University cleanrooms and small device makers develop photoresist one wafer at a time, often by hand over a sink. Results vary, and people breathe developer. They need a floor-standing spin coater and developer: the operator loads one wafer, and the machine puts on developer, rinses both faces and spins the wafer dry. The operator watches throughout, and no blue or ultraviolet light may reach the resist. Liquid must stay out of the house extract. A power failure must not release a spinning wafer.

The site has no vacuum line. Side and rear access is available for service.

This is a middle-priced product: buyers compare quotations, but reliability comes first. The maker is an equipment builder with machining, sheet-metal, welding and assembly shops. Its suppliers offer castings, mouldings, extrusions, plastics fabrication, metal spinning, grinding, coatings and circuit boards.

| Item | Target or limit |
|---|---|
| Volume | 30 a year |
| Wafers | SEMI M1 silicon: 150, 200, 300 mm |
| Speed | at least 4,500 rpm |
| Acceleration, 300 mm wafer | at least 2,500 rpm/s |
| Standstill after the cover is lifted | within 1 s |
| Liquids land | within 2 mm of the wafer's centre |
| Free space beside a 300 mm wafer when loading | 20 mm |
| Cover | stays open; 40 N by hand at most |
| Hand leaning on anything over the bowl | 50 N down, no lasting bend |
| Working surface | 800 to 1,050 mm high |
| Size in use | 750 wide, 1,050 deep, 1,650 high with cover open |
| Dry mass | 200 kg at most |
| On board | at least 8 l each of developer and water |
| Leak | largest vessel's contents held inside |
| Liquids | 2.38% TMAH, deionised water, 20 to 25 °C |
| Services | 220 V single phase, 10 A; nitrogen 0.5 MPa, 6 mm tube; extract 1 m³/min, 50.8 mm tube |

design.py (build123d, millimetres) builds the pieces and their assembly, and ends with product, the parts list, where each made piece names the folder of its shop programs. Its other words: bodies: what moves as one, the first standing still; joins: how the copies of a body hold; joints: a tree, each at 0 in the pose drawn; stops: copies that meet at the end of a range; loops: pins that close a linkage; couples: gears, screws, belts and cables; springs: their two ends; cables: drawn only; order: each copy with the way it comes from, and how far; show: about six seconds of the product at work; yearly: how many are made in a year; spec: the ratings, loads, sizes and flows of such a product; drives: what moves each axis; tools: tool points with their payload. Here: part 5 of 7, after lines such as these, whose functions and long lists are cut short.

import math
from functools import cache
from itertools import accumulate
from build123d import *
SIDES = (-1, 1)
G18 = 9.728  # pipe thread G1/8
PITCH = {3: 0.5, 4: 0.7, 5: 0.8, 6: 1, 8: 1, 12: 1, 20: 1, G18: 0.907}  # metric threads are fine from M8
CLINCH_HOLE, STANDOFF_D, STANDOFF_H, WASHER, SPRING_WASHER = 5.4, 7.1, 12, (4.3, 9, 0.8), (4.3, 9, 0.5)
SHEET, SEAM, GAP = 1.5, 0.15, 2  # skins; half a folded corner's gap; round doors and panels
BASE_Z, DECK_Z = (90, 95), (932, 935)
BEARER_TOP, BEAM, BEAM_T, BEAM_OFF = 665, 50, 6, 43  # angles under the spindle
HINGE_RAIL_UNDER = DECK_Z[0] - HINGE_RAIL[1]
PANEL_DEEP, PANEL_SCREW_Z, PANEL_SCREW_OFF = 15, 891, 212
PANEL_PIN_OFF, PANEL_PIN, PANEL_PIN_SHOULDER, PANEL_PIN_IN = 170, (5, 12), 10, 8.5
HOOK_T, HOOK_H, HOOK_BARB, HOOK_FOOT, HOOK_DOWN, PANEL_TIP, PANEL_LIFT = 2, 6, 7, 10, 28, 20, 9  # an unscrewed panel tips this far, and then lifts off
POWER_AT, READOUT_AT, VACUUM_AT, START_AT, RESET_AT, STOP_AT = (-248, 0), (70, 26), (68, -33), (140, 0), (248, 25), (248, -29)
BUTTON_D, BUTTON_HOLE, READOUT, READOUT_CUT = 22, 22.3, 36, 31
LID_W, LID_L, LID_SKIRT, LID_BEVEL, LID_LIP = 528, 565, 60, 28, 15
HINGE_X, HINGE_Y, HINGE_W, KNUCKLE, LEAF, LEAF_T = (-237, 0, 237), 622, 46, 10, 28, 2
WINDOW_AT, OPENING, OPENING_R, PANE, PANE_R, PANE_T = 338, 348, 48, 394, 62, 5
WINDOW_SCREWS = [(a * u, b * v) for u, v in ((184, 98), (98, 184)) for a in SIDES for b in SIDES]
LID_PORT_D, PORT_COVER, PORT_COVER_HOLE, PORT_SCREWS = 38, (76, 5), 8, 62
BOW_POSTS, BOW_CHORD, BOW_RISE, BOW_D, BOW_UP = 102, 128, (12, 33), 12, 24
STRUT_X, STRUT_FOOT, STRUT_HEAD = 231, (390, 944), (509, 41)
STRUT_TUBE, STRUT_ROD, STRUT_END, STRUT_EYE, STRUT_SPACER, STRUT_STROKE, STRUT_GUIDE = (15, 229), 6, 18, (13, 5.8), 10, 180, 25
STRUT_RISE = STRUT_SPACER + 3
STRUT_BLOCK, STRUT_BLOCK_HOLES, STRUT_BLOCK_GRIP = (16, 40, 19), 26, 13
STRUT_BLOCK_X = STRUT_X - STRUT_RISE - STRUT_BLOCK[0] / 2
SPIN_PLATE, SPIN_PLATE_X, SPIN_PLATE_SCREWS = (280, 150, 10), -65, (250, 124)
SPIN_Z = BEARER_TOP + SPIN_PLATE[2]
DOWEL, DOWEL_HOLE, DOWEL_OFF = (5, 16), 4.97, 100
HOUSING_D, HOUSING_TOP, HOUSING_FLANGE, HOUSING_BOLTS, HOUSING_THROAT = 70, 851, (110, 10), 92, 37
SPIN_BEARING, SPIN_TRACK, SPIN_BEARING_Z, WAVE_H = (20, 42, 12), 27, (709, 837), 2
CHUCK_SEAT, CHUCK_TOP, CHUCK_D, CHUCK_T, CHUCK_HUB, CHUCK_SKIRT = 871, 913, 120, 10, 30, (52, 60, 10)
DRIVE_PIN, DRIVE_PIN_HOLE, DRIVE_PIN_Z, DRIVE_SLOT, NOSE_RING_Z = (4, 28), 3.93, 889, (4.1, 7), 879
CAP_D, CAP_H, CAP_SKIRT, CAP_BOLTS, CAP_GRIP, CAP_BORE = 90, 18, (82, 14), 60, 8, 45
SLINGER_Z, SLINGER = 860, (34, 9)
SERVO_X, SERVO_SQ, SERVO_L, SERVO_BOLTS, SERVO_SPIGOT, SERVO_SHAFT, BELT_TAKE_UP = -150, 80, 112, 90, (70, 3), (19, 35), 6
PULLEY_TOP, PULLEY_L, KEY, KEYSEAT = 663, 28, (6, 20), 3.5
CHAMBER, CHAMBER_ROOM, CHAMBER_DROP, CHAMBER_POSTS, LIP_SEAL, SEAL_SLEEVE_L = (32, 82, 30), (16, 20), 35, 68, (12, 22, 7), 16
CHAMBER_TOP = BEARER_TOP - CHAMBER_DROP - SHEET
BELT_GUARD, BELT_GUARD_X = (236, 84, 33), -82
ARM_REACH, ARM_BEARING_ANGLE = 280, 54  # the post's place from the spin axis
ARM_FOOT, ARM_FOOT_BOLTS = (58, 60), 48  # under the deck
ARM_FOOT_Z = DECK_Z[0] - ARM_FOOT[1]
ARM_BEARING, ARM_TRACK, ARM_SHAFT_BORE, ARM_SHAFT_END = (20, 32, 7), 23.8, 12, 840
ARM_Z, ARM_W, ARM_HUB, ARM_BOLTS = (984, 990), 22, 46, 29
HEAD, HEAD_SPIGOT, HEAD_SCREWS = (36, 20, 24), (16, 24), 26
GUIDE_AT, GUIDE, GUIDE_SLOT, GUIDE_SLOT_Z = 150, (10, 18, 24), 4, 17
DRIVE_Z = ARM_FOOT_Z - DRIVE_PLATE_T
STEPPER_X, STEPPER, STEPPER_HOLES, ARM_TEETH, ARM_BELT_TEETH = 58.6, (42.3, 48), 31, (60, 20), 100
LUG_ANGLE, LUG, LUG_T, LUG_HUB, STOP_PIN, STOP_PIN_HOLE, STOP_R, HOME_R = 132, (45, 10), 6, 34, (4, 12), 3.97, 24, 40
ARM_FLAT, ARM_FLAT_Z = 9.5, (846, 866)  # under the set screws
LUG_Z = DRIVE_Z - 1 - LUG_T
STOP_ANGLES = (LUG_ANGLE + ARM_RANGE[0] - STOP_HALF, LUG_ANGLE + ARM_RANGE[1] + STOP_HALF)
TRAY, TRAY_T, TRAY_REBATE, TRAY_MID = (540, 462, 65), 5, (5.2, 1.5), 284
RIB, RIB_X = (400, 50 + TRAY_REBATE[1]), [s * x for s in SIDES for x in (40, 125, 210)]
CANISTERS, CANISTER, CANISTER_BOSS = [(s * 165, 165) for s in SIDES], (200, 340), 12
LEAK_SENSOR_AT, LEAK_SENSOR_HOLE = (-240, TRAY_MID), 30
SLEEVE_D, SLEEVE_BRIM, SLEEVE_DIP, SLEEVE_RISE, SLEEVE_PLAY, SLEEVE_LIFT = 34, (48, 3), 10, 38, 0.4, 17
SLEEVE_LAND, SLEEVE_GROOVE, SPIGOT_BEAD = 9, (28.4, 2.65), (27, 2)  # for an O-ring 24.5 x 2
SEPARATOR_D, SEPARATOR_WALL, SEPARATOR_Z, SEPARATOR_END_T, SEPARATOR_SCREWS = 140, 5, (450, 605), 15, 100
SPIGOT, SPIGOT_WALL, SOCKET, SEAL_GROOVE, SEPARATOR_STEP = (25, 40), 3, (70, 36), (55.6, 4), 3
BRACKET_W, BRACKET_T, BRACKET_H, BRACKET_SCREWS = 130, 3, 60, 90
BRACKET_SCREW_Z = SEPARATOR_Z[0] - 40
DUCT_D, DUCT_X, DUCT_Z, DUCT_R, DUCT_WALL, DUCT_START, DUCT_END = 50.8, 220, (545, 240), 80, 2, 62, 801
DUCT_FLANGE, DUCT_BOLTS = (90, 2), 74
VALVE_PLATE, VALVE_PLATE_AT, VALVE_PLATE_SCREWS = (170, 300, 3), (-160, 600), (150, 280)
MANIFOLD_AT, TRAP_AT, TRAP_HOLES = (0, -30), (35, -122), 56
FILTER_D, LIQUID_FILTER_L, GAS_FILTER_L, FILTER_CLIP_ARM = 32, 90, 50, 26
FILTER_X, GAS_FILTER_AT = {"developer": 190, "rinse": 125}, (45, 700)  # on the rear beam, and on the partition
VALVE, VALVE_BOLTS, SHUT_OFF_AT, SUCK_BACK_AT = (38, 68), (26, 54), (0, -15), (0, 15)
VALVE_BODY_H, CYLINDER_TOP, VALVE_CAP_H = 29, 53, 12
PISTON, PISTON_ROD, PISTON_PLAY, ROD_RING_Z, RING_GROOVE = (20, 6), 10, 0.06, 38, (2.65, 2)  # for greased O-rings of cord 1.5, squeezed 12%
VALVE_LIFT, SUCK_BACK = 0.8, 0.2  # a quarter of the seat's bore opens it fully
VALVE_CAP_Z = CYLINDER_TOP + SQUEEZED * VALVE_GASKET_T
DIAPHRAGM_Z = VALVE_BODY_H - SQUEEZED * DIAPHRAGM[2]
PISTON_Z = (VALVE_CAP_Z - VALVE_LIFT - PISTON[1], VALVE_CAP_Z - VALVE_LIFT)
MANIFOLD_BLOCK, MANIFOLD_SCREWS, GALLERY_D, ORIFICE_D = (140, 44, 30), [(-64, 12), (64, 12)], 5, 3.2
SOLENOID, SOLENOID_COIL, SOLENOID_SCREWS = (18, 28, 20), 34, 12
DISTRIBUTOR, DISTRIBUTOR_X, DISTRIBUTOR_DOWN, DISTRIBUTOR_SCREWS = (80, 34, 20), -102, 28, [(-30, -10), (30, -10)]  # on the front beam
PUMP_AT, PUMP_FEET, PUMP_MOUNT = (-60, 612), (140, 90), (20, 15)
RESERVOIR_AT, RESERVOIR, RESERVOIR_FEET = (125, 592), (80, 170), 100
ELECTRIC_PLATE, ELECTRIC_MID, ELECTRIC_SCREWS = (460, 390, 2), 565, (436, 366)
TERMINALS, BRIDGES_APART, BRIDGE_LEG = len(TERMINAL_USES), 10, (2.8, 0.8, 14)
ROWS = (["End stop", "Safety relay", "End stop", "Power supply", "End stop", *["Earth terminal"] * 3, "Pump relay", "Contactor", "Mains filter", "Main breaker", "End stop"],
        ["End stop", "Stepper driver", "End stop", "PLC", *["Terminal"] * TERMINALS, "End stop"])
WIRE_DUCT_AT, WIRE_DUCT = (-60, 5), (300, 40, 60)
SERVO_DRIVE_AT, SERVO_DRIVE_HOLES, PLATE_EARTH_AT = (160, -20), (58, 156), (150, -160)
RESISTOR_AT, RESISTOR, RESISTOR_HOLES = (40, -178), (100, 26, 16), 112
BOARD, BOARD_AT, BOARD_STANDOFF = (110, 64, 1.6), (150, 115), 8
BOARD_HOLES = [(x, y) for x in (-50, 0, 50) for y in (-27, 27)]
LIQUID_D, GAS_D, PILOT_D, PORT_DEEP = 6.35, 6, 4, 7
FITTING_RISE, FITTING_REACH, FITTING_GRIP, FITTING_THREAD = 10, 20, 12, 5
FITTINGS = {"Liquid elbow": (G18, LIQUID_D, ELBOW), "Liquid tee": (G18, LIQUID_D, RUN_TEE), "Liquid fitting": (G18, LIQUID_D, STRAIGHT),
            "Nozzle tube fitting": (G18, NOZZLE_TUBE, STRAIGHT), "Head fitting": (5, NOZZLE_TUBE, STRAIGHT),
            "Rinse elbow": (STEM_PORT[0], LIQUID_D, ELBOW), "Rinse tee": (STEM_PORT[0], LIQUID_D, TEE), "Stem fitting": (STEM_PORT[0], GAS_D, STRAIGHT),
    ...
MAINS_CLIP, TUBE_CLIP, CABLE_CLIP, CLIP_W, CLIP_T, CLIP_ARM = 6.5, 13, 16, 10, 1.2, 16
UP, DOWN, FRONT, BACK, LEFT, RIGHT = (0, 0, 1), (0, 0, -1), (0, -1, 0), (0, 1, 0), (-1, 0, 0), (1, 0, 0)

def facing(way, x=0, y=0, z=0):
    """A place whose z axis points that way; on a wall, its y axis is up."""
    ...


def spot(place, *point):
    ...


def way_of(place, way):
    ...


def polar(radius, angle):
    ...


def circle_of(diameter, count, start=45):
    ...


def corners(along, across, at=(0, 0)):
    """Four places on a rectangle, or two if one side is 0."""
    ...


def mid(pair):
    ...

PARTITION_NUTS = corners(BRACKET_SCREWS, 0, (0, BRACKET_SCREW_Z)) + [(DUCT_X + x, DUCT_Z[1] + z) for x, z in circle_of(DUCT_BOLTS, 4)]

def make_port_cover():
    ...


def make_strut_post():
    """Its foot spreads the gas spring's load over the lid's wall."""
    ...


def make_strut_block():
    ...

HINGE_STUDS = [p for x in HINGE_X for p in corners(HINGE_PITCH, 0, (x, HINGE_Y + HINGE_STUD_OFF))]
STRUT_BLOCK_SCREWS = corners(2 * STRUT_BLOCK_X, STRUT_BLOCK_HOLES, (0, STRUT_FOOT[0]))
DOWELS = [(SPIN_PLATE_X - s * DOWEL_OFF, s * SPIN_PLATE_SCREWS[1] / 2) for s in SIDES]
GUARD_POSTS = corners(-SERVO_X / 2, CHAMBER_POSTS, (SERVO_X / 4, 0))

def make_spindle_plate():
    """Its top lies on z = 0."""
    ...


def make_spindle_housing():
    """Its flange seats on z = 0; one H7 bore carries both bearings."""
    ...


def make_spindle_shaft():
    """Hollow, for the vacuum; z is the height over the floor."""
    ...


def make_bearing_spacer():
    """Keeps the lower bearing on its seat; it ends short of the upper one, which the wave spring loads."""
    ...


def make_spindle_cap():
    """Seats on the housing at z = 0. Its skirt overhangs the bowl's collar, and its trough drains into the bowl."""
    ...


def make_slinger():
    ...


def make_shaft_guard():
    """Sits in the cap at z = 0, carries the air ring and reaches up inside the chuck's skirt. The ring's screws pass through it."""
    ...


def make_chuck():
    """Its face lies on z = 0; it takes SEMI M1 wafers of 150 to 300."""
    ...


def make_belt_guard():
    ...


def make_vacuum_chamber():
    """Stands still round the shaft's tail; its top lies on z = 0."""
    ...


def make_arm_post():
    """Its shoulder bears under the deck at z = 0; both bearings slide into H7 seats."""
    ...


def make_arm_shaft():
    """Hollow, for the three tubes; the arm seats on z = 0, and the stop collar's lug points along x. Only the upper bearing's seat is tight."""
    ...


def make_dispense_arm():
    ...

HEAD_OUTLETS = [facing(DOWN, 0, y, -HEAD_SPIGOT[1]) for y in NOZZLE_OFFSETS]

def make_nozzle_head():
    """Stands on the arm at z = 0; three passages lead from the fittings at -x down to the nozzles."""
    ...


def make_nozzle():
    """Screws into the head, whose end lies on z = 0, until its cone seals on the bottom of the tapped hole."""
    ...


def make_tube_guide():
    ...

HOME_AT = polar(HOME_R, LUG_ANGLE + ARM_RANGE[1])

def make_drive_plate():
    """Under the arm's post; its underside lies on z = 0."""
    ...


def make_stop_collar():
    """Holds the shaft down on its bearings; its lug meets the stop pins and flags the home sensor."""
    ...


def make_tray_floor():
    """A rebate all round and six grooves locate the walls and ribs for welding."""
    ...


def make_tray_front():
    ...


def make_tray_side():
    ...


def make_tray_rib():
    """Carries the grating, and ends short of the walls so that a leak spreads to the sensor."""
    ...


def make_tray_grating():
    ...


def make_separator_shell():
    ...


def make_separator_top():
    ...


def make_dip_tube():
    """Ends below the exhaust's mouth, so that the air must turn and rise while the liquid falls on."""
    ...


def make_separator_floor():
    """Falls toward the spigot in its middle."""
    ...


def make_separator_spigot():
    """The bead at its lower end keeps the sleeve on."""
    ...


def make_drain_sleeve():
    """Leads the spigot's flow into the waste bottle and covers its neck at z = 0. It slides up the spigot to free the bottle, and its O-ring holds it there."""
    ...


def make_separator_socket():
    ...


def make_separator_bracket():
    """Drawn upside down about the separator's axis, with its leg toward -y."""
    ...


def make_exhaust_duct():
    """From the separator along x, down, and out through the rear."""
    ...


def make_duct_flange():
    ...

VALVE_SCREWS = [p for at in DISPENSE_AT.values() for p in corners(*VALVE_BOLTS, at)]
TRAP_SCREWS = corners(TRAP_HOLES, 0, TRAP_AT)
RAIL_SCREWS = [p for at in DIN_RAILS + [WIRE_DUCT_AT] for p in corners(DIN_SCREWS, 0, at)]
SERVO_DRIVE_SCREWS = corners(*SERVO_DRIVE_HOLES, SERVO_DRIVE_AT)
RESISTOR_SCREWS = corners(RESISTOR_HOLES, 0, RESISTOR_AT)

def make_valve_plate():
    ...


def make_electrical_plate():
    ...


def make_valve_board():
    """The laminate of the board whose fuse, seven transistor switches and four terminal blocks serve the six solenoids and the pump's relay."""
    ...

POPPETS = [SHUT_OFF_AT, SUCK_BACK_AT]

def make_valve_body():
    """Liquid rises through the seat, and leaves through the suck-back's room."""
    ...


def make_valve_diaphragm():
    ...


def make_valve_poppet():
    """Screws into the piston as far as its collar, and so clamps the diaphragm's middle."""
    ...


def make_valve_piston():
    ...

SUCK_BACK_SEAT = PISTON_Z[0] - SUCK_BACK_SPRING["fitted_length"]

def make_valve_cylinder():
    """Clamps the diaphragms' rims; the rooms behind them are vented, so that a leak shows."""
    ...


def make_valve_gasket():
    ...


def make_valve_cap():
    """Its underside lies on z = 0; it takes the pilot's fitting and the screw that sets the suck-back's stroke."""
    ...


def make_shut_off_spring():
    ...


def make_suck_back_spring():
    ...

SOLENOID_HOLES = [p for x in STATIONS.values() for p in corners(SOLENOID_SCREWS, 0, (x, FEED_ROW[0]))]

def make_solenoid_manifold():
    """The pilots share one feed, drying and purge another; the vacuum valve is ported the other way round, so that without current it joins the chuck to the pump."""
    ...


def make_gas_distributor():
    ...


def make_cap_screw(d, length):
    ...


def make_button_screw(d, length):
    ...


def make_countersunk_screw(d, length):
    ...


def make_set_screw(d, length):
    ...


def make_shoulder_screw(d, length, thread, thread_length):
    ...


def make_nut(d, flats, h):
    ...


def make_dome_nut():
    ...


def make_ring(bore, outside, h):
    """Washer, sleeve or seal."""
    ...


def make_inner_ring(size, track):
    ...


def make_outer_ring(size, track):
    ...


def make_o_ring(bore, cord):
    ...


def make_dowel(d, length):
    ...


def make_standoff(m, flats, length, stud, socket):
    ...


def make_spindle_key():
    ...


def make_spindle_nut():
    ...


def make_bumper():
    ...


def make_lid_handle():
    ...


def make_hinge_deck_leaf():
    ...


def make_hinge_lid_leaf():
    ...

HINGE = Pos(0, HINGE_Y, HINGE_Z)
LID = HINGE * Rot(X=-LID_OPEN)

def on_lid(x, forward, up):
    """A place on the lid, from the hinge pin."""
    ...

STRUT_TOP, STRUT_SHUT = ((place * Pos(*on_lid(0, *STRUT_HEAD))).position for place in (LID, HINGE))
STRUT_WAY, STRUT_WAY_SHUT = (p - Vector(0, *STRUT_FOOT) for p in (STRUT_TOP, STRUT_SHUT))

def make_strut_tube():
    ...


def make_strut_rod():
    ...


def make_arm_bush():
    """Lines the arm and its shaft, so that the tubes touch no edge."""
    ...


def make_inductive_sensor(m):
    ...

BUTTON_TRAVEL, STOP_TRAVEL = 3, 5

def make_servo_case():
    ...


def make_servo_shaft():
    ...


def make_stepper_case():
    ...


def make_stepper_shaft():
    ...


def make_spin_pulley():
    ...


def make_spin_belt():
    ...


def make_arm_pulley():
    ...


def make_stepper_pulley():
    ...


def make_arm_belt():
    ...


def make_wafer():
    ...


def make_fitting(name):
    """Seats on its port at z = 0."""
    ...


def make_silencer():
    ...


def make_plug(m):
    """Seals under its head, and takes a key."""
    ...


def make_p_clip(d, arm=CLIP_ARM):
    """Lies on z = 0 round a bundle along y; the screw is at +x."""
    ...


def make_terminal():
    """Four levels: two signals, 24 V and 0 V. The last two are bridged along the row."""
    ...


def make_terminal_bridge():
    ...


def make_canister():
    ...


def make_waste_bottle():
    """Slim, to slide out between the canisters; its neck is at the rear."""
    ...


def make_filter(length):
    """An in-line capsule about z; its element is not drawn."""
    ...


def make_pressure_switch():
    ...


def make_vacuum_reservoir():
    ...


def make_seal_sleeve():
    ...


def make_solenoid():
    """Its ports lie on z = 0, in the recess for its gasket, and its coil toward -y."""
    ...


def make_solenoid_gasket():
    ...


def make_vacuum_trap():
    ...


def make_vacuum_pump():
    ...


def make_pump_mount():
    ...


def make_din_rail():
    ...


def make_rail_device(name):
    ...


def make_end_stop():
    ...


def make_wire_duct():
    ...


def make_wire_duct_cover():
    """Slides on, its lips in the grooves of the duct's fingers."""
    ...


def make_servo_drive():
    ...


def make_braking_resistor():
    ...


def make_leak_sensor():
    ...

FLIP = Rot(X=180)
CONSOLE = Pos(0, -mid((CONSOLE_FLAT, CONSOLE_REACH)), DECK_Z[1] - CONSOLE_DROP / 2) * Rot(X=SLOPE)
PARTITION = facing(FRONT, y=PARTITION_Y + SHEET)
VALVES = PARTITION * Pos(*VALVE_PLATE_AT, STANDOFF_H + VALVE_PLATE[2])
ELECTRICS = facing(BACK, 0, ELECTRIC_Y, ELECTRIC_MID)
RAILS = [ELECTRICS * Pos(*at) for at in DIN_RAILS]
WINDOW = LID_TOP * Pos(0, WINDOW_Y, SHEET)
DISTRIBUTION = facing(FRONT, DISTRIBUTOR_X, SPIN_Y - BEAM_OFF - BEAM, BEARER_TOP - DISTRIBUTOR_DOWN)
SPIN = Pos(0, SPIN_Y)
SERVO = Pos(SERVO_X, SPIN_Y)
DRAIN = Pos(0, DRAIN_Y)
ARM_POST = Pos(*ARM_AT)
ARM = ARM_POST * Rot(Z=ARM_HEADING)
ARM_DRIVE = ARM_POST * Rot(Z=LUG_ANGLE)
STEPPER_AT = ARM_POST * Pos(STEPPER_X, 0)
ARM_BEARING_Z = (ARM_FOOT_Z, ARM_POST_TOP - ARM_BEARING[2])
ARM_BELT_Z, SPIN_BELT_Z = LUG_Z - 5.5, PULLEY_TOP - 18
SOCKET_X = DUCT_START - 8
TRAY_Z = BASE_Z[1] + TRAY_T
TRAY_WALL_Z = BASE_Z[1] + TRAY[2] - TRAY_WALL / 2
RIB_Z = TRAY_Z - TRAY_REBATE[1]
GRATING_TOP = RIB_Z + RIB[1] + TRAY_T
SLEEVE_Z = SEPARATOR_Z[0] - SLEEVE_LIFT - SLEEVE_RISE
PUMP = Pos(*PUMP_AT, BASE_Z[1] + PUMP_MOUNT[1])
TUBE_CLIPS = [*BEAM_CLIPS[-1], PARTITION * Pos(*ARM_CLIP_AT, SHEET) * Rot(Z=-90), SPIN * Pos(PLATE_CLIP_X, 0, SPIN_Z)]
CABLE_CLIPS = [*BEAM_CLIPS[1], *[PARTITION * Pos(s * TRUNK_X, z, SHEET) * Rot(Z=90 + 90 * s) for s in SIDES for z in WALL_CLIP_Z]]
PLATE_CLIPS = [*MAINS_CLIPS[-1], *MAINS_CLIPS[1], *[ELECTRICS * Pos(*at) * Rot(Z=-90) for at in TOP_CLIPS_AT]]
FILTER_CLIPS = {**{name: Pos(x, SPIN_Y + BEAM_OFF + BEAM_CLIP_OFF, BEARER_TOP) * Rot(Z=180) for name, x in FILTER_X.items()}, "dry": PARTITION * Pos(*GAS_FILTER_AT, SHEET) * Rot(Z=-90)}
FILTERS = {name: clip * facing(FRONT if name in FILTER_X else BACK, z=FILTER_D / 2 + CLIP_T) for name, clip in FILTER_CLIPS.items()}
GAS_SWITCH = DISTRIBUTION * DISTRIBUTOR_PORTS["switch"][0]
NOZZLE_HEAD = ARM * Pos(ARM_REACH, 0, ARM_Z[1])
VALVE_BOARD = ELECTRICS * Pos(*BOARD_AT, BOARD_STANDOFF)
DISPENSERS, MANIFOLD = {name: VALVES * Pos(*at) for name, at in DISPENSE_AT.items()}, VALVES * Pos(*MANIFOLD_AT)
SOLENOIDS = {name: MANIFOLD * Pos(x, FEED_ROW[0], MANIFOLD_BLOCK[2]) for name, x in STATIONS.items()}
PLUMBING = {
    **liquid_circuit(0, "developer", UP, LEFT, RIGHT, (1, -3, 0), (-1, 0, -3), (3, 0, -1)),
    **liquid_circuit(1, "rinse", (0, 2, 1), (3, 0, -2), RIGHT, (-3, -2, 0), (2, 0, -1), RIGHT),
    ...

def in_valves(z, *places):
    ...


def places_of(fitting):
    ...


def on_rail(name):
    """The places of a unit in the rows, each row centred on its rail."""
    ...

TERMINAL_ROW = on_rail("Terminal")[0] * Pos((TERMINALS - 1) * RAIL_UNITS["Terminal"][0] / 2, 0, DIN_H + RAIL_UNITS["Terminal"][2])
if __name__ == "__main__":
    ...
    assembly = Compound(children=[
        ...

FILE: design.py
        *[WINDOW * Pos(*p, -SHEET) * FLIP * make_button_screw(4, 10) for p in WINDOW_SCREWS],  # Window screw
        *[WINDOW * Pos(*p, PANE_T) * make_ring(*SPRING_WASHER) for p in WINDOW_SCREWS],  # Window spring washer
        *[WINDOW * Pos(*p, PANE_T + SPRING_WASHER[2]) * make_dome_nut() for p in WINDOW_SCREWS],  # Window nut
        WINDOW * FLIP * make_port_cover(),  # Port cover-1
        *[WINDOW * Pos(*p, PANE_T) * make_button_screw(4, 14) for p in corners(PORT_SCREWS, 0)],  # Port screw
        *[WINDOW * FLIP * Pos(*p, PORT_COVER[1]) * make_ring(*SPRING_WASHER) for p in corners(PORT_SCREWS, 0)],  # Port spring washer
        *[WINDOW * FLIP * Pos(*p, PORT_COVER[1] + SPRING_WASHER[2]) * make_dome_nut() for p in corners(PORT_SCREWS, 0)],  # Port nut
        LID * facing(FRONT, *on_lid(0, LID_L, BOW_UP)) * make_lid_handle(),  # Lid handle-1
        *[LID * facing(BACK, *on_lid(s * BOW_POSTS / 2, LID_L - SHEET, BOW_UP)) * make_button_screw(4, 8) for s in SIDES],  # Lid handle screw
        *[LID * Pos(*on_lid(s * (LID_W / 2 - 9), LID_L - 9, 0)) * make_bumper() for s in SIDES],  # Bumper
        *[HINGE * Pos(X=x) * make_hinge_deck_leaf() for x in HINGE_X],  # Hinge deck leaf
        *[LID * Pos(X=x) * make_hinge_lid_leaf() for x in HINGE_X],  # Hinge lid leaf
        *[facing(DOWN, *p, HINGE_RAIL_UNDER) * make_ring(*WASHER) for p in HINGE_STUDS],  # Hinge washer
        *[facing(DOWN, *p, HINGE_RAIL_UNDER - WASHER[2]) * make_nut(4, 7, 3.2) for p in HINGE_STUDS],  # Hinge nut
        *[LID * facing((-s, 0, 0), *on_lid(s * (LID_W / 2 - SHEET), *STRUT_HEAD)) * make_strut_post() for s in SIDES],  # Strut post
        *[Pos(s * STRUT_BLOCK_X, STRUT_FOOT[0], DECK_Z[1]) * make_strut_block() for s in SIDES],  # Strut block
        *[Pos(*p, DECK_Z[1] + STRUT_BLOCK_GRIP) * make_cap_screw(4, 16) for p in STRUT_BLOCK_SCREWS],  # Strut block screw
        *[Location(Plane(STRUT_TOP + (s * STRUT_X, 0, 0), RIGHT, -STRUT_WAY)) * make_strut_tube() for s in SIDES],  # Gas spring tube
        *[Location(Plane((s * STRUT_X, *STRUT_FOOT), RIGHT, STRUT_WAY)) * make_strut_rod() for s in SIDES],  # Gas spring rod
        *[facing((s, 0, 0), s * (STRUT_X - STRUT_RISE), *STRUT_FOOT) * make_ring(6.2, 10, STRUT_SPACER) for s in SIDES],  # Strut spacer
        *[LID * facing((-s, 0, 0), *on_lid(s * (STRUT_X + STRUT_RISE), *STRUT_HEAD)) * make_ring(6.2, 10, STRUT_SPACER) for s in SIDES],  # Strut spacer
        *[facing((s, 0, 0), s * (STRUT_X + 3), *STRUT_FOOT) * make_shoulder_screw(6, 16, 5, 9.5) for s in SIDES],  # Strut pivot
        *[LID * facing((-s, 0, 0), *on_lid(s * (STRUT_X - 3), *STRUT_HEAD)) * make_shoulder_screw(6, 16, 5, 9.5) for s in SIDES],  # Strut pivot

        SPIN * Pos(Z=SPIN_Z) * make_spindle_plate(),  # Spindle plate-1
        *[SPIN * facing(DOWN, *p, SPIN_Z) * make_dowel(*DOWEL) for p in DOWELS],  # Spindle plate dowel
        *[SPIN * Pos(*p, SPIN_Z) * make_cap_screw(6, 20) for p in corners(*SPIN_PLATE_SCREWS, (SPIN_PLATE_X, 0))],  # Spindle plate screw
        SPIN * Pos(Z=SPIN_Z) * make_spindle_housing(),  # Spindle housing-1
        *[SPIN * Pos(*p, SPIN_Z + HOUSING_FLANGE[1]) * make_cap_screw(6, 20) for p in circle_of(HOUSING_BOLTS, 4)],  # Housing screw
        SPIN * make_spindle_shaft(),  # Spindle shaft-1
        *[SPIN * Pos(Z=z) * make_inner_ring(SPIN_BEARING, SPIN_TRACK) for z in SPIN_BEARING_Z],  # Spindle bearing inner ring
        *[SPIN * Pos(Z=z) * make_outer_ring(SPIN_BEARING, SPIN_TRACK) for z in SPIN_BEARING_Z],  # Spindle bearing outer ring
        SPIN * Pos(Z=SPIN_BEARING_Z[0] + SPIN_BEARING[2]) * make_bearing_spacer(),  # Bearing spacer-1
        SPIN * facing(DOWN, z=SPIN_BEARING_Z[0]) * make_spindle_nut(),  # Spindle lock nut-1
        SPIN * Pos(Z=SPIN_BEARING_Z[1] + SPIN_BEARING[2]) * make_ring(35, 41.5, WAVE_H),  # Wave spring-1
        SPIN * Pos(Z=HOUSING_TOP) * make_spindle_cap(),  # Spindle cap-1
        *[SPIN * Pos(*p, HOUSING_TOP + CAP_GRIP) * make_cap_screw(4, 16) for p in circle_of(CAP_BOLTS, 4)],  # Spindle cap screw
        SPIN * Pos(Z=SLINGER_Z) * make_slinger(),  # Slinger-1
        SPIN * Pos(Z=HOUSING_TOP + CAP_H) * make_shaft_guard(),  # Shaft guard-1
        SPIN * Pos(Z=NOSE_RING_Z) * make_o_ring(13, 1.5),  # Chuck O-ring-1
        SPIN * Pos(Z=CHUCK_TOP) * make_chuck(),  # Chuck-1
        SPIN * facing(RIGHT, -DRIVE_PIN[1] / 2, 0, DRIVE_PIN_Z) * make_dowel(*DRIVE_PIN),  # Chuck pin-1
        SPIN * Pos(Z=CHUCK_TOP) * make_wafer(),  # Wafer-1
        SERVO * facing(DOWN, z=SPIN_Z) * make_servo_case(),  # Spin motor case-1
        SERVO * facing(DOWN, z=SPIN_Z) * make_servo_shaft(),  # Spin motor shaft-1
        *[SERVO * Pos(*p, SPIN_Z + 8) * make_cap_screw(6, 25) for p in circle_of(SERVO_BOLTS, 4)],  # Spin motor screw
        *[SERVO * facing(DOWN, *p, BEARER_TOP) * make_nut(6, 10, 5.2) for p in circle_of(SERVO_BOLTS, 4)],  # Spin motor nut
        *[place * facing(DOWN, z=PULLEY_TOP) * make_spin_pulley() for place in (SPIN, SERVO)],  # Spin pulley
        *[place * facing(FRONT, 0, -SERVO_SHAFT[0] / 2 - 6, PULLEY_TOP - 4) * make_set_screw(5, 6) for place in (SPIN, SERVO)],  # Spin pulley screw
        SPIN * facing(RIGHT, SERVO_SHAFT[0] / 2 - KEYSEAT, 0, PULLEY_TOP - PULLEY_L / 2) * Rot(Z=90) * make_spindle_key(),  # Spindle key-1
        SERVO * Pos(Z=SPIN_BELT_Z) * make_spin_belt(),  # Spin belt-1
        *[SPIN * Pos(*p, BEARER_TOP) * make_standoff(5, 8, CHAMBER_DROP, 8, 12) for p in GUARD_POSTS],  # Chamber standoff
        SPIN * Pos(BELT_GUARD_X, 0, CHAMBER_TOP) * make_belt_guard(),  # Belt guard-1
        *[SPIN * facing(DOWN, *p, CHAMBER_TOP) * make_cap_screw(5, 10) for p in GUARD_POSTS[:2]],  # Belt guard screw
        SPIN * Pos(Z=CHAMBER_TOP) * make_vacuum_chamber(),  # Vacuum chamber-1
        SPIN * Pos(Z=CHAMBER_TOP - LIP_SEAL[2] - 1) * make_ring(*LIP_SEAL),  # Rotary seal-1
        SPIN * Pos(Z=PULLEY_TOP - PULLEY_L) * make_seal_sleeve(),  # Seal sleeve-1
        *[SPIN * facing(DOWN, *p, CHAMBER_TOP - CHAMBER[2]) * make_cap_screw(5, 40) for p in corners(0, CHAMBER_POSTS)],  # Chamber screw

        ARM_POST * Pos(Z=DECK_Z[0]) * make_arm_post(),  # Arm post-1
        *[ARM_POST * Pos(*p, DECK_Z[1]) * make_countersunk_screw(4, 10) for p in circle_of(ARM_FOOT_BOLTS, 4)],  # Arm post screw
        *[ARM_POST * Pos(Z=z) * make_inner_ring(ARM_BEARING, ARM_TRACK) for z in ARM_BEARING_Z],  # Arm bearing inner ring
        *[ARM_POST * Pos(Z=z) * make_outer_ring(ARM_BEARING, ARM_TRACK) for z in ARM_BEARING_Z],  # Arm bearing outer ring
        ARM_DRIVE * Pos(Z=ARM_Z[0]) * make_arm_shaft(),  # Arm shaft-1
        ARM * Pos(Z=ARM_Z[0]) * make_dispense_arm(),  # Dispense arm-1
        ARM * Pos(Z=ARM_Z[1]) * make_arm_bush(),  # Arm bush-1
        *[ARM * Pos(*p, ARM_Z[1]) * make_countersunk_screw(4, 10) for p in circle_of(ARM_BOLTS, 4)],  # Arm screw
        NOZZLE_HEAD * make_nozzle_head(),  # Nozzle head-1
        *[NOZZLE_HEAD * place * FLIP * make_nozzle() for place in HEAD_OUTLETS],  # Nozzle
        ARM * Pos(GUIDE_AT, 0, ARM_Z[1]) * make_tube_guide(),  # Tube guide-1
        *[ARM * facing(DOWN, *p, ARM_Z[0]) * make_button_screw(4, 14) for p in corners(HEAD_SCREWS, 0, (ARM_REACH, 0)) + [(GUIDE_AT, 0)]],  # Head screw
        ARM_POST * Pos(Z=DRIVE_Z) * make_drive_plate(),  # Drive plate-1
        *[ARM_POST * facing(DOWN, *p, DRIVE_Z) * make_countersunk_screw(4, 10) for p in circle_of(ARM_FOOT_BOLTS, 4)],  # Drive plate screw
        *[ARM_POST * facing(DOWN, *polar(STOP_R, a), ARM_FOOT_Z) * make_dowel(*STOP_PIN) for a in STOP_ANGLES],  # Stop pin
        ARM_DRIVE * Pos(Z=LUG_Z) * make_stop_collar(),  # Stop collar-1
        ARM_POST * facing(DOWN, *HOME_AT, DRIVE_Z) * make_inductive_sensor(8),  # Arm home sensor-1
        ARM_POST * Pos(*HOME_AT, ARM_FOOT_Z) * make_nut(8, 13, 4),  # Sensor nut-1
        STEPPER_AT * facing(DOWN, z=ARM_FOOT_Z) * make_stepper_case(),  # Arm motor case-1
        STEPPER_AT * facing(DOWN, z=ARM_FOOT_Z) * make_stepper_shaft(),  # Arm motor shaft-1
        *[STEPPER_AT * facing(DOWN, *p, DRIVE_Z) * make_cap_screw(3, 8) for p in corners(STEPPER_HOLES, STEPPER_HOLES)],  # Arm motor screw
        ARM_DRIVE * Pos(Z=ARM_BELT_Z - 11.5) * Rot(Z=180) * make_arm_pulley(),  # Arm pulley-1
        STEPPER_AT * facing(DOWN, z=ARM_BELT_Z + 11.5) * make_stepper_pulley(),  # Arm motor pulley-1
        ARM_POST * Pos(Z=ARM_BELT_Z) * make_arm_belt(),  # Arm belt-1
        *[ARM_DRIVE * facing(FRONT, 0, -ARM_FLAT - 6, z) * make_set_screw(3, 6) for z in (LUG_Z + LUG_T / 2, ARM_BELT_Z - 8)],  # Arm set screw
        STEPPER_AT * facing(FRONT, 0, -8, ARM_BELT_Z + 8) * make_set_screw(3, 6),  # Arm set screw-3

        Pos(0, TRAY_MID, BASE_Z[1]) * make_tray_floor(),  # Tray floor-1
        *[facing((0, s, 0), 0, TRAY_MID + s * TRAY[1] / 2, TRAY_WALL_Z) * make_tray_front() for s in SIDES],  # Tray front
        *[facing((s, 0, 0), s * TRAY[0] / 2, TRAY_MID, TRAY_WALL_Z) * make_tray_side() for s in SIDES],  # Tray side
        *[facing(RIGHT, x, TRAY_MID, RIB_Z + RIB[1] / 2) * make_tray_rib() for x in RIB_X],  # Tray rib
        Pos(0, TRAY_MID, GRATING_TOP - TRAY_T) * make_tray_grating(),  # Tray grating-1
        *[Pos(*p, GRATING_TOP) * make_canister() for p in CANISTERS],  # Canister
        Pos(0, TRAY_MID, GRATING_TOP) * make_waste_bottle(),  # Waste bottle-1
        DRAIN * Pos(Z=SLEEVE_Z) * make_drain_sleeve(),  # Drain sleeve-1
        DRAIN * Pos(Z=SLEEVE_Z + SLEEVE_RISE - SLEEVE_LAND / 2) * make_o_ring(24.5, 2),  # Sleeve O-ring-1
        Pos(*LEAK_SENSOR_AT, TRAY_Z) * make_leak_sensor(),  # Leak sensor-1
        DRAIN * Pos(Z=SEPARATOR_Z[0]) * make_separator_floor(),  # Separator floor-1
        DRAIN * Pos(Z=SEPARATOR_Z[0] + SEPARATOR_END_T) * Rot(Z=-90) * make_separator_shell(),  # Separator shell-1
        DRAIN * Pos(Z=SEPARATOR_Z[1] - SEPARATOR_END_T) * make_separator_top(),  # Separator top-1
        DRAIN * make_dip_tube(),  # Dip tube-1
        DRAIN * facing(DOWN, z=SEPARATOR_Z[0] + SEPARATOR_END_T - SEPARATOR_STEP) * make_separator_spigot(),  # Separator spigot-1
        DRAIN * facing(RIGHT, SOCKET_X, 0, DUCT_Z[0]) * make_separator_socket(),  # Separator socket-1
        DRAIN * facing(RIGHT, SOCKET_X + SOCKET[1] - SEPARATOR_END_T / 2, 0, DUCT_Z[0]) * make_o_ring(50, 3),  # Separator O-ring-1
        DRAIN * facing(DOWN, z=SEPARATOR_Z[0]) * make_separator_bracket(),  # Separator bracket-1
        *[DRAIN * facing(DOWN, *p, SEPARATOR_Z[0] - BRACKET_T) * make_button_screw(4, 10) for p in corners(SEPARATOR_SCREWS, 0)],  # Separator screw
        *[PARTITION * Pos(*p, SHEET + (BRACKET_T if p[1] == BRACKET_SCREW_Z else DUCT_FLANGE[1])) * make_button_screw(4, 8) for p in PARTITION_NUTS],  # Partition screw
        DRAIN * Pos(DUCT_START, 0, DUCT_Z[0]) * make_exhaust_duct(),  # Exhaust duct-1
        PARTITION * Pos(DUCT_X, DUCT_Z[1], SHEET) * make_duct_flange(),  # Duct flange-1
        VALVES * make_valve_plate(),  # Valve plate-1
        *[VALVES * Pos(*p) * make_button_screw(4, 8) for p in corners(*VALVE_PLATE_SCREWS)],  # Valve plate screw
        *[place * make_valve_body() for place in DISPENSERS.values()],  # Valve body
        *[place * make_valve_poppet() for place in in_valves(0, *POPPETS)],  # Valve poppet
        *[place * make_valve_diaphragm() for place in in_valves(DIAPHRAGM_Z, *POPPETS)],  # Valve diaphragm
        *[place * make_valve_cylinder() for place in DISPENSERS.values()],  # Valve cylinder
        *[place * make_valve_piston() for place in in_valves(0, *POPPETS)],  # Valve piston
        *[place * make_o_ring(17, 1.5) for place in in_valves(mid(PISTON_Z), *POPPETS)],  # Piston O-ring
        *[place * make_o_ring(7, 1.5) for place in in_valves(ROD_RING_Z, SHUT_OFF_AT)],  # Rod O-ring
        *[place * make_shut_off_spring() for place in in_valves(PISTON_Z[1], SHUT_OFF_AT)],  # Shutoff spring
        *[place * make_suck_back_spring() for place in in_valves(SUCK_BACK_SEAT, SUCK_BACK_AT)],  # Suckback spring
        *[place * make_valve_gasket() for place in in_valves(CYLINDER_TOP, (0, 0))],  # Valve gasket
        *[place * make_valve_cap() for place in in_valves(VALVE_CAP_Z, (0, 0))],  # Valve cap
        *[place * make_set_screw(5, 20) for place in in_valves(PISTON_Z[1] + 20, SUCK_BACK_AT)],  # Stroke screw
        *[place * make_ring(5, 10, 1) for place in in_valves(VALVE_CAP_Z + VALVE_CAP_H, SUCK_BACK_AT)],  # Stroke screw washer
        *[place * make_nut(5, 8, 4.7) for place in in_valves(VALVE_CAP_Z + VALVE_CAP_H + 1, SUCK_BACK_AT)],  # Stroke lock nut
        *[VALVES * Pos(*p, VALVE_CAP_Z + VALVE_CAP_H) * make_ring(*SPRING_WASHER) for p in VALVE_SCREWS],  # Valve spring washer
        *[VALVES * Pos(*p, VALVE_CAP_Z + VALVE_CAP_H + SPRING_WASHER[2]) * make_cap_screw(4, 70) for p in VALVE_SCREWS],  # Valve screw
        MANIFOLD * make_solenoid_manifold(),  # Solenoid manifold-1
        *[place * make_solenoid() for place in SOLENOIDS.values()],  # Solenoid valve
        *[place * make_solenoid_gasket() for place in SOLENOIDS.values()],  # Solenoid gasket
        *[MANIFOLD * Pos(*p, MANIFOLD_BLOCK[2] + SOLENOID[2]) * make_cap_screw(3, 25) for p in SOLENOID_HOLES],  # Solenoid screw
        *[MANIFOLD * Pos(*p, MANIFOLD_BLOCK[2]) * make_cap_screw(4, 35) for p in MANIFOLD_SCREWS],  # Manifold screw
        VALVES * Pos(*TRAP_AT) * make_vacuum_trap(),  # Vacuum trap-1
        *[VALVES * Pos(*p, 5) * make_button_screw(4, 10) for p in TRAP_SCREWS],  # Trap screw
        DISTRIBUTION * make_gas_distributor(),  # Gas distributor-1
        *[DISTRIBUTION * Pos(*p, DISTRIBUTOR[2]) * make_cap_screw(4, 25) for p in DISTRIBUTOR_SCREWS],  # Distributor screw
        GAS_SWITCH * make_pressure_switch(),  # Gas pressure switch-1
        *[FILTERS[name] * make_filter(LIQUID_FILTER_L) for name in FILTER_X],  # Liquid filter
        FILTERS["dry"] * make_filter(GAS_FILTER_L),  # Gas filter-1
        *[place * make_p_clip(FILTER_D, FILTER_CLIP_ARM) for place in FILTER_CLIPS.values()],  # Filter clip
        *[place * Pos(FILTER_CLIP_ARM, 0, 2 * CLIP_T) * make_button_screw(4, 8) for place in FILTER_CLIPS.values()],  # Filter clip screw

        *[Pos(*p, BASE_Z[1]) * make_pump_mount() for p in corners(*PUMP_FEET, PUMP_AT)],  # Pump mount
        PUMP * make_vacuum_pump(),  # Vacuum pump-1
        *[Pos(*p, BASE_Z[1] + PUMP_MOUNT[1] + 3) * make_button_screw(4, 8) for p in corners(*PUMP_FEET, PUMP_AT)],  # Pump screw
        Pos(*RESERVOIR_AT, BASE_Z[1]) * make_vacuum_reservoir(),  # Vacuum reservoir-1
        *[Pos(*p, BASE_Z[1] + 3) * make_ring(*SPRING_WASHER) for p in corners(0, RESERVOIR_FEET, RESERVOIR_AT)],  # Reservoir spring washer
        *[Pos(*p, BASE_Z[1] + 3 + SPRING_WASHER[2]) * make_button_screw(4, 8) for p in corners(0, RESERVOIR_FEET, RESERVOIR_AT)],  # Reservoir screw
        ELECTRICS * make_electrical_plate(),  # Electrical plate-1
        *[ELECTRICS * Pos(*p) * make_button_screw(4, 8) for p in corners(*ELECTRIC_SCREWS)],  # Electrical plate screw
        *[place * make_din_rail() for place in RAILS],  # DIN rail
        ELECTRICS * Pos(*WIRE_DUCT_AT) * make_wire_duct(),  # Wire duct-1
        ELECTRICS * Pos(*WIRE_DUCT_AT) * make_wire_duct_cover(),  # Wire duct cover-1
        *[ELECTRICS * Pos(*p, 1) * make_button_screw(4, 6) for p in RAIL_SCREWS],  # Rail screw
        on_rail("Main breaker")[0] * make_rail_device("Main breaker"),  # Main breaker-1
        on_rail("Mains filter")[0] * make_rail_device("Mains filter"),  # Mains filter-1
        on_rail("Contactor")[0] * make_rail_device("Contactor"),  # Contactor-1
        on_rail("Pump relay")[0] * make_rail_device("Pump relay"),  # Pump relay-1
        on_rail("Power supply")[0] * make_rail_device("Power supply"),  # Power supply-1
        on_rail("Safety relay")[0] * make_rail_device("Safety relay"),  # Safety relay-1
        on_rail("PLC")[0] * make_rail_device("PLC"),  # PLC-1
        on_rail("Stepper driver")[0] * make_rail_device("Stepper driver"),  # Stepper driver-1
        *[place * make_terminal() for place in on_rail("Terminal")],  # Terminal
        *[place * make_rail_device("Earth terminal") for place in on_rail("Earth terminal")],  # Earth terminal
        *[TERMINAL_ROW * Pos(*p) * make_terminal_bridge() for p in corners(0, BRIDGES_APART)],  # Terminal bridge
        *[place * make_end_stop() for place in on_rail("End stop")],  # End stop
        *[place * Pos(Z=17) * make_set_screw(4, 16) for place in on_rail("End stop")],  # End stop screw
        ELECTRICS * Pos(*SERVO_DRIVE_AT) * make_servo_drive(),  # Servo drive-1
        *[ELECTRICS * Pos(*p, 3) * make_ring(*SPRING_WASHER) for p in SERVO_DRIVE_SCREWS],  # Servo drive spring washer
        *[ELECTRICS * Pos(*p, 3 + SPRING_WASHER[2]) * make_button_screw(4, 8) for p in SERVO_DRIVE_SCREWS],  # Servo drive screw
        ELECTRICS * Pos(*RESISTOR_AT) * make_braking_resistor(),  # Braking resistor-1
        *[ELECTRICS * Pos(*p, 2) * make_button_screw(4, 8) for p in RESISTOR_SCREWS],  # Resistor screw
        VALVE_BOARD * make_valve_board(),  # Valve board-1
        *[VALVE_BOARD * facing(DOWN, *p, -BOARD_STANDOFF) * make_standoff(3, 5.5, BOARD_STANDOFF, 6, 5.5) for p in BOARD_HOLES],  # Board standoff
        *[VALVE_BOARD * Pos(*p, BOARD[2]) * make_cap_screw(3, 6) for p in BOARD_HOLES],  # Board screw

        *[place * make_fitting("Liquid elbow") for place in places_of("Liquid elbow")],  # Liquid elbow
        *[place * make_fitting("Liquid tee") for place in places_of("Liquid tee")],  # Liquid tee
        *[place * make_fitting("Liquid fitting") for place in places_of("Liquid fitting")],  # Liquid fitting
        *[place * make_fitting("Nozzle tube fitting") for place in places_of("Nozzle tube fitting")],  # Nozzle tube fitting
        *[place * make_fitting("Head fitting") for place in places_of("Head fitting")],  # Head fitting
        *[place * make_fitting("Rinse elbow") for place in places_of("Rinse elbow")],  # Rinse elbow
        *[place * make_fitting("Rinse tee") for place in places_of("Rinse tee")],  # Rinse tee
        *[place * make_fitting("Stem fitting") for place in places_of("Stem fitting")],  # Stem fitting
        *[place * make_fitting("Flowmeter elbow") for place in places_of("Flowmeter elbow")],  # Flowmeter elbow
        *[place * make_fitting("Gas flowmeter elbow") for place in places_of("Gas flowmeter elbow")],  # Gas flowmeter elbow
        *[place * make_fitting("Pipe elbow") for place in places_of("Pipe elbow")],  # Pipe elbow
        *[place * make_fitting("Gas elbow") for place in places_of("Gas elbow")],  # Gas elbow
        *[place * make_fitting("Gas fitting") for place in places_of("Gas fitting")],  # Gas fitting
        *[place * make_fitting("Check valve") for place in places_of("Check valve")],  # Check valve
        *[place * make_fitting("Pilot fitting") for place in places_of("Pilot fitting")],  # Pilot fitting
        *[place * make_fitting("Pilot elbow") for place in places_of("Pilot elbow")],  # Pilot elbow
        *[place * make_fitting("Gauge elbow") for place in places_of("Gauge elbow")],  # Gauge elbow
        *[place * make_fitting("Vacuum fitting") for place in places_of("Vacuum fitting")],  # Vacuum fitting
        *[place * make_fitting("Vacuum elbow") for place in places_of("Vacuum elbow")],  # Vacuum elbow
        *[place * make_fitting("Vacuum tee") for place in places_of("Vacuum tee")],  # Vacuum tee
        *[place * make_silencer() for place in places_of("Silencer")],  # Silencer
        *[place * make_plug(5) for place in places_of("Pilot plug")],  # Pilot plug
        *[place * make_plug(G18) for place in places_of("Gallery plug")],  # Gallery plug
        *[place * make_p_clip(MAINS_CLIP) for place in PLATE_CLIPS],  # Mains clip
        *[place * make_p_clip(TUBE_CLIP) for place in TUBE_CLIPS],  # Tube clip
        *[place * make_p_clip(CABLE_CLIP) for place in CABLE_CLIPS],  # Cable clip
        *[place * Pos(CLIP_ARM, 0, 2 * CLIP_T) * make_button_screw(4, 8) for place in TUBE_CLIPS],  # Tube clip screw
        *[place * Pos(CLIP_ARM, 0, 2 * CLIP_T) * make_button_screw(4, 8) for place in CABLE_CLIPS + PLATE_CLIPS],  # Cable clip screw
    ])


# The product


def made(material, finish, *names):
    return {name: {"folder": name.lower().replace(" ", "_"), "material": material, "finish": finish} for name in names}


def standard(size, *names):
    return {name: {"bought": size, "material": "stainless steel 304", "finish": "stainless steel"} for name in names}


def thread(male, d, pitch, z0, z1, places=((0, 0),)):
    return [{"male": male, "d": d, "pitch": pitch, "from": [x, y, z0], "to": [x, y, z1]} for x, y in places]


def unit(sold_as, *parts):
    """A bought unit's parts: (name, material, finish, grams), and its threads if it has any."""
    return {name: {"bought": sold_as, "material": material, "finish": finish, "grams": grams, **({"threads": threads[0]} if threads else {})}
            for name, material, finish, grams, *threads in parts}


def port_threads(ports):
    return [{"male": False, "d": m, "pitch": PITCH[m], "from": list(place.position), "to": list(spot(place, 0, 0, -PORT_DEEP))} for place, m in ports.values()]

def fittings(sold_as, material, finish, grams, *names):
    """Each is sold by its form, thread and tube."""
    listed = {}
    for name in names:
        m, tube, form = FITTINGS[name]
        size = f"{('straight', 'elbow', 'branch tee', 'run tee')[form]}, {'G1/8' if abs(m) == G18 else f'M{abs(m)} x {PITCH[abs(m)]}'} {'male' if m > 0 else 'female'}, {tube} mm tube"
        listed |= unit(f"{sold_as}, {size}", (name, material, finish, grams, thread(m > 0, abs(m), PITCH[abs(m)], 0, -FITTING_THREAD if m > 0 else -PORT_DEEP)))
    return listed


def each(name, last, first=1):
    return [f"{name}-{k}" for k in range(first, last + 1)]


def numbered(k, *names):
    return [f"{name}-{k}" for name in names]


def put(copies, way=UP, travel=60):
    return {"put": [copies] if isinstance(copies, str) else copies, "from": list(way), "travel": travel}


def lead_in(copies, *moves):
    """The moves run from the copies' place outward."""
    return {"put": [copies] if isinstance(copies, str) else copies, "path": [list(move) for move in moves]}


def hang(panel, out, pin):
    """A panel goes on tipped outward: its hooks through the tabs, then down on its pins."""
    edge = pin + out * PANEL_PIN_SHOULDER / 2 + (0, 0, GAP)
    angle = math.degrees((PANEL_TIP - 1) / (PANEL_SCREW_Z - HOOK_DOWN - edge.Z))
    return {**lead_in(panel, (0, 0, PANEL_LIFT), out * 80), "turn": {"at": list(edge), "axis": list(Vector(UP).cross(out)), "angle": angle}}


def group(name, first, *steps):
    return {"group": name, "steps": [{"put": [first] if isinstance(first, str) else first}, *steps]}


def plumb(*owners):
    """The steps that screw these units' fittings in."""
    kinds = [kind for kind, _ in PLUMBING.values()]
    return [put(f"{kind}-{kinds[:k].count(kind) + 1}", way_of(place, UP), 200) for k, (name, (kind, place)) in enumerate(PLUMBING.items()) if name.startswith(owners)]


def joined(how, copy, *others):
    return [[copy, other, how] for other in others]


def hinge(name, on, at, axis, **more):
    return {"name": name, "type": "hinge", "on": on, "moves": name, "at": list(at), "axis": list(axis), **more}


IVORY, POLISHED, STAINLESS, WHITE = "#efeee9 paint", "polished stainless steel", "stainless steel", "white plastic"
CONSOLE_OUT, CONSOLE_IN = way_of(CONSOLE, UP), way_of(CONSOLE, DOWN)
LID_UP, LID_DOWN, LID_FRONT, LID_BACK = (way_of(LID, way) for way in (UP, DOWN, FRONT, BACK))
HANDS = ((1, "left", -1), (2, "right", 1))
CIRCUITS = ((1, "developer"), (2, "rinse"))
ACTUATORS = [(f"{liquid} {action}", k, 2 * k - 1 + j, valve * Pos(*at), way, stroke) for k, (liquid, valve) in enumerate(DISPENSERS.items(), 1)
             for j, (action, at, way, stroke) in enumerate((("valve", SHUT_OFF_AT, UP, VALVE_LIFT), ("suck-back", SUCK_BACK_AT, DOWN, SUCK_BACK)))]  # joint, valve, piston, ...
SHUT_OFFS, SUCK_BACKS = ACTUATORS[::2], ACTUATORS[1::2]
EARTHING = ("Earth lug", "Earth spring washer", "Earth screw")
CASTOR_PARTS = ("Castor body", "Castor foot", "Castor spindle", "Castor thumbwheel", "Castor axle")
KEYS = {"power on": ("On key-1", POWER_AT, BUTTON_TRAVEL), "power off": ("Off key-1", POWER_AT, BUTTON_TRAVEL), "vacuum button": ("Vacuum key-1", VACUUM_AT, BUTTON_TRAVEL),
        "start button": ("Start key-1", START_AT, BUTTON_TRAVEL), "reset button": ("Reset key-1", RESET_AT, BUTTON_TRAVEL), "emergency stop": ("Emergency stop head-1", STOP_AT, STOP_TRAVEL)}
ROW_UNITS = ROWS[0] + ROWS[1]
ROW_COPIES = [f"{name}-{ROW_UNITS[:k].count(name) + 1}" for k, name in enumerate(ROW_UNITS)]
BARREL = thread(True, BUTTON_D, 1, 0, -14)
SKINS, DOOR_HOOKS = ("Side skin-1", "Switch skin-1"), each("Panel hook", 8, 7)

pieces = {
    **made("mild steel S235", IVORY, "Base plate", "Post", "Front sill", "Rear sill", "Side sill", "Short sill", "Front rail", "Rear rail", "Side rail", "Short rail", "Shelf rail",
           "Hinge rail", "Bearer", "Front beam", "Rear beam", "Ledge", "Panel strip", "Panel tab", "Panel pin", "Panel hook", "Pivot block", "Door stiffener", "Sensor tab"),
    **made("steel DC01", IVORY, "Side skin", "Switch skin", "Partition", "Shelf", "Soffit", "Console shell", "Console cheek", "Service panel", "Rear panel", "Utility plate", "Left door", "Right door",
           "Door strike", "Door stile", "Faceplate", "Fluid panel"),
    **made("galvanised steel DX51D", "zinc steel", "Electrical plate"),
    **made("stainless steel 304", POLISHED, "Deck", "Lid", "Lid side", "Strut post", "Strut block", "Arm post"),
    **made("stainless steel 304", STAINLESS, "Door pin", "Arm shaft", "Separator bracket", "Exhaust duct", "Duct flange", "Valve plate", "Belt guard", "Link pipe",
           "Shutoff spring", "Suckback spring"),
    **made("stainless steel 316L", POLISHED, "Bowl", "Bowl collar", "Drain pipe", "Drain baffle", "Air ring", "Rim", "Rim collar", "Dispense arm", "Purge post"),
    **made("stainless steel 316", STAINLESS, "Spindle shaft", "Spindle cap", "Vacuum chamber"),
    **made("mild steel S235", "zinc steel", "Stop collar"),
    **made("aluminium 6061-T6", "anodised aluminium", "Spindle plate", "Spindle housing", "Bearing spacer", "Drive plate", "Valve cylinder", "Valve cap",
           "Solenoid manifold", "Gas distributor"),
    **made("acrylic", "#e6d800 clear acrylic", "Window", "Port cover", "Centring jig"),
    **made("PEEK", "#c9b99a plastic", "Chuck", "Valve poppet"),
    **made("acetal (POM)", WHITE, "Slinger", "Tube guide", "Jig peg"),
    **made("PTFE", WHITE, "Parking pot", "Nozzle", "Valve body"),
    **made("PCTFE", WHITE, "Nozzle head", "Back rinse nozzle"),
    **made("PP", WHITE, "Shaft guard", "Tray floor", "Tray front", "Tray side", "Tray rib", "Tray grating", "Separator floor", "Separator shell", "Separator top", "Dip tube",
           "Separator spigot", "Separator socket", "Drain sleeve"),
    **made("rubber EPDM", "black rubber", "Bowl gasket", "Valve diaphragm", "Valve gasket"),
    **made("stainless steel 303", STAINLESS, "Valve piston"),
    **made("FR4", "green plastic", "Valve board"),

    **standard("ISO7380 M4x6", "Grille screw", "Rail screw"),
    **standard("ISO7380 M4x8", "Utility screw", "Faceplate screw", "Fluid panel screw", "Lid handle screw", "Partition screw", "Valve plate screw", "Pump screw",
               "Electrical plate screw", "Servo drive screw", "Earth screw", "Tube clip screw", "Cable clip screw", "Filter clip screw", "Reservoir screw", "Resistor screw"),
    **standard("ISO7380 M4x10", "Window screw", "Separator screw", "Trap screw"),
    **standard("ISO7380 M4x12", "Deck earth screw", "Jig screw"),
    **standard("ISO7380 M4x14", "Port screw", "Head screw", "Main switch screw"),
    **standard("ISO7380 M4x25", "Air ring screw"),
    **standard("ISO7380 M4x30", "Fan screw"),
    **standard("ISO7380 M5x20", "Panel screw"),
    **standard("ISO10642 M4x10", "Deck screw", "Arm post screw", "Arm screw", "Drive plate screw"),
    **standard("ISO4762 M3x6", "Board screw"),
    **standard("ISO4762 M3x8", "Catch screw", "Arm motor screw"),
    **standard("ISO4762 M3x25", "Solenoid screw"),
    **standard("ISO4762 M4x16", "Panel handle screw", "Strut block screw", "Spindle cap screw"),
    **standard("ISO4762 M4x25", "Distributor screw"),
    **standard("ISO4762 M4x35", "Manifold screw"),
    **standard("ISO4762 M4x70", "Valve screw"),
    **standard("ISO4762 M5x10", "Belt guard screw"),
    **standard("ISO4762 M5x40", "Chamber screw"),
    **standard("ISO4762 M6x20", "Spindle plate screw", "Housing screw"),
    **standard("ISO4762 M6x25", "Spin motor screw"),
    **standard("ISO4017 M6x10", "Castor bolt"),
    **standard("ISO7089 M4", "Hinge washer"),
    **standard("ISO7089 M6", "Castor washer"),
    **standard("DIN137 M4", "Earth spring washer", "Servo drive spring washer", "Window spring washer", "Port spring washer", "Valve spring washer", "Reservoir spring washer"),
    **standard("ISO4026 M5x6", "Spin pulley screw"),
    **standard("ISO4026 M5x20", "Stroke screw"),
    **standard("ISO4026 M4x16", "End stop screw"),
    **standard("ISO4026 M4x20", "Clip screw"),
    **standard("ISO4026 M3x6", "Arm set screw"),
    **standard("ISO4032 M4", "Pull nut", "Panel handle nut", "Hinge nut", "Earth nut"),
    **standard("ISO4032 M5", "Bowl nut", "Stroke lock nut"),
    **standard("ISO4032 M6", "Spin motor nut"),
    **standard("ISO4035 M8x1", "Sensor nut", "Door sensor nut"),
    **standard("ISO4035 M12x1", "Inlet nut", "Flowmeter nut", "Rinse nozzle nut", "Deck port nut"),
    **standard("DIN1587 M4", "Window nut", "Port nut"),
    **standard("ISO2338 4x28", "Chuck pin"),
    **standard("ISO2338 4x12", "Stop pin"),
    **standard("ISO2338 5x16", "Spindle plate dowel"),
    **standard("CLINCH M4", "Partition nut", "Console nut"),
    **standard("STANDOFF M4x12", "Standoff"),
    **{f"{axis} bearing {ring} ring": {"bought": size} for axis, size in (("Spindle", "BEARING 6004"), ("Arm", "BEARING 6804")) for ring in ("inner", "outer")},
    "Chuck O-ring": {"bought": "ORING 13x1.5", "material": "rubber EPDM"},
    "Piston O-ring": {"bought": "ORING 17x1.5", "material": "rubber NBR"},
    "Rod O-ring": {"bought": "ORING 7x1.5", "material": "rubber NBR"},
    "Separator O-ring": {"bought": "ORING 50x3", "material": "rubber EPDM"},
    "Sleeve O-ring": {"bought": "ORING 24.5x2", "material": "rubber EPDM"},
    "Door top washer": {"bought": "NYLON M6"},
    "Bumper": {"bought": "FOOT 10x3", "finish": "light grey rubber"},
    "Wafer": {"bought": "silicon wafer 300 x 0.775", "material": "silicon", "finish": "#59606e chrome", "grams": 127, "prop": True},
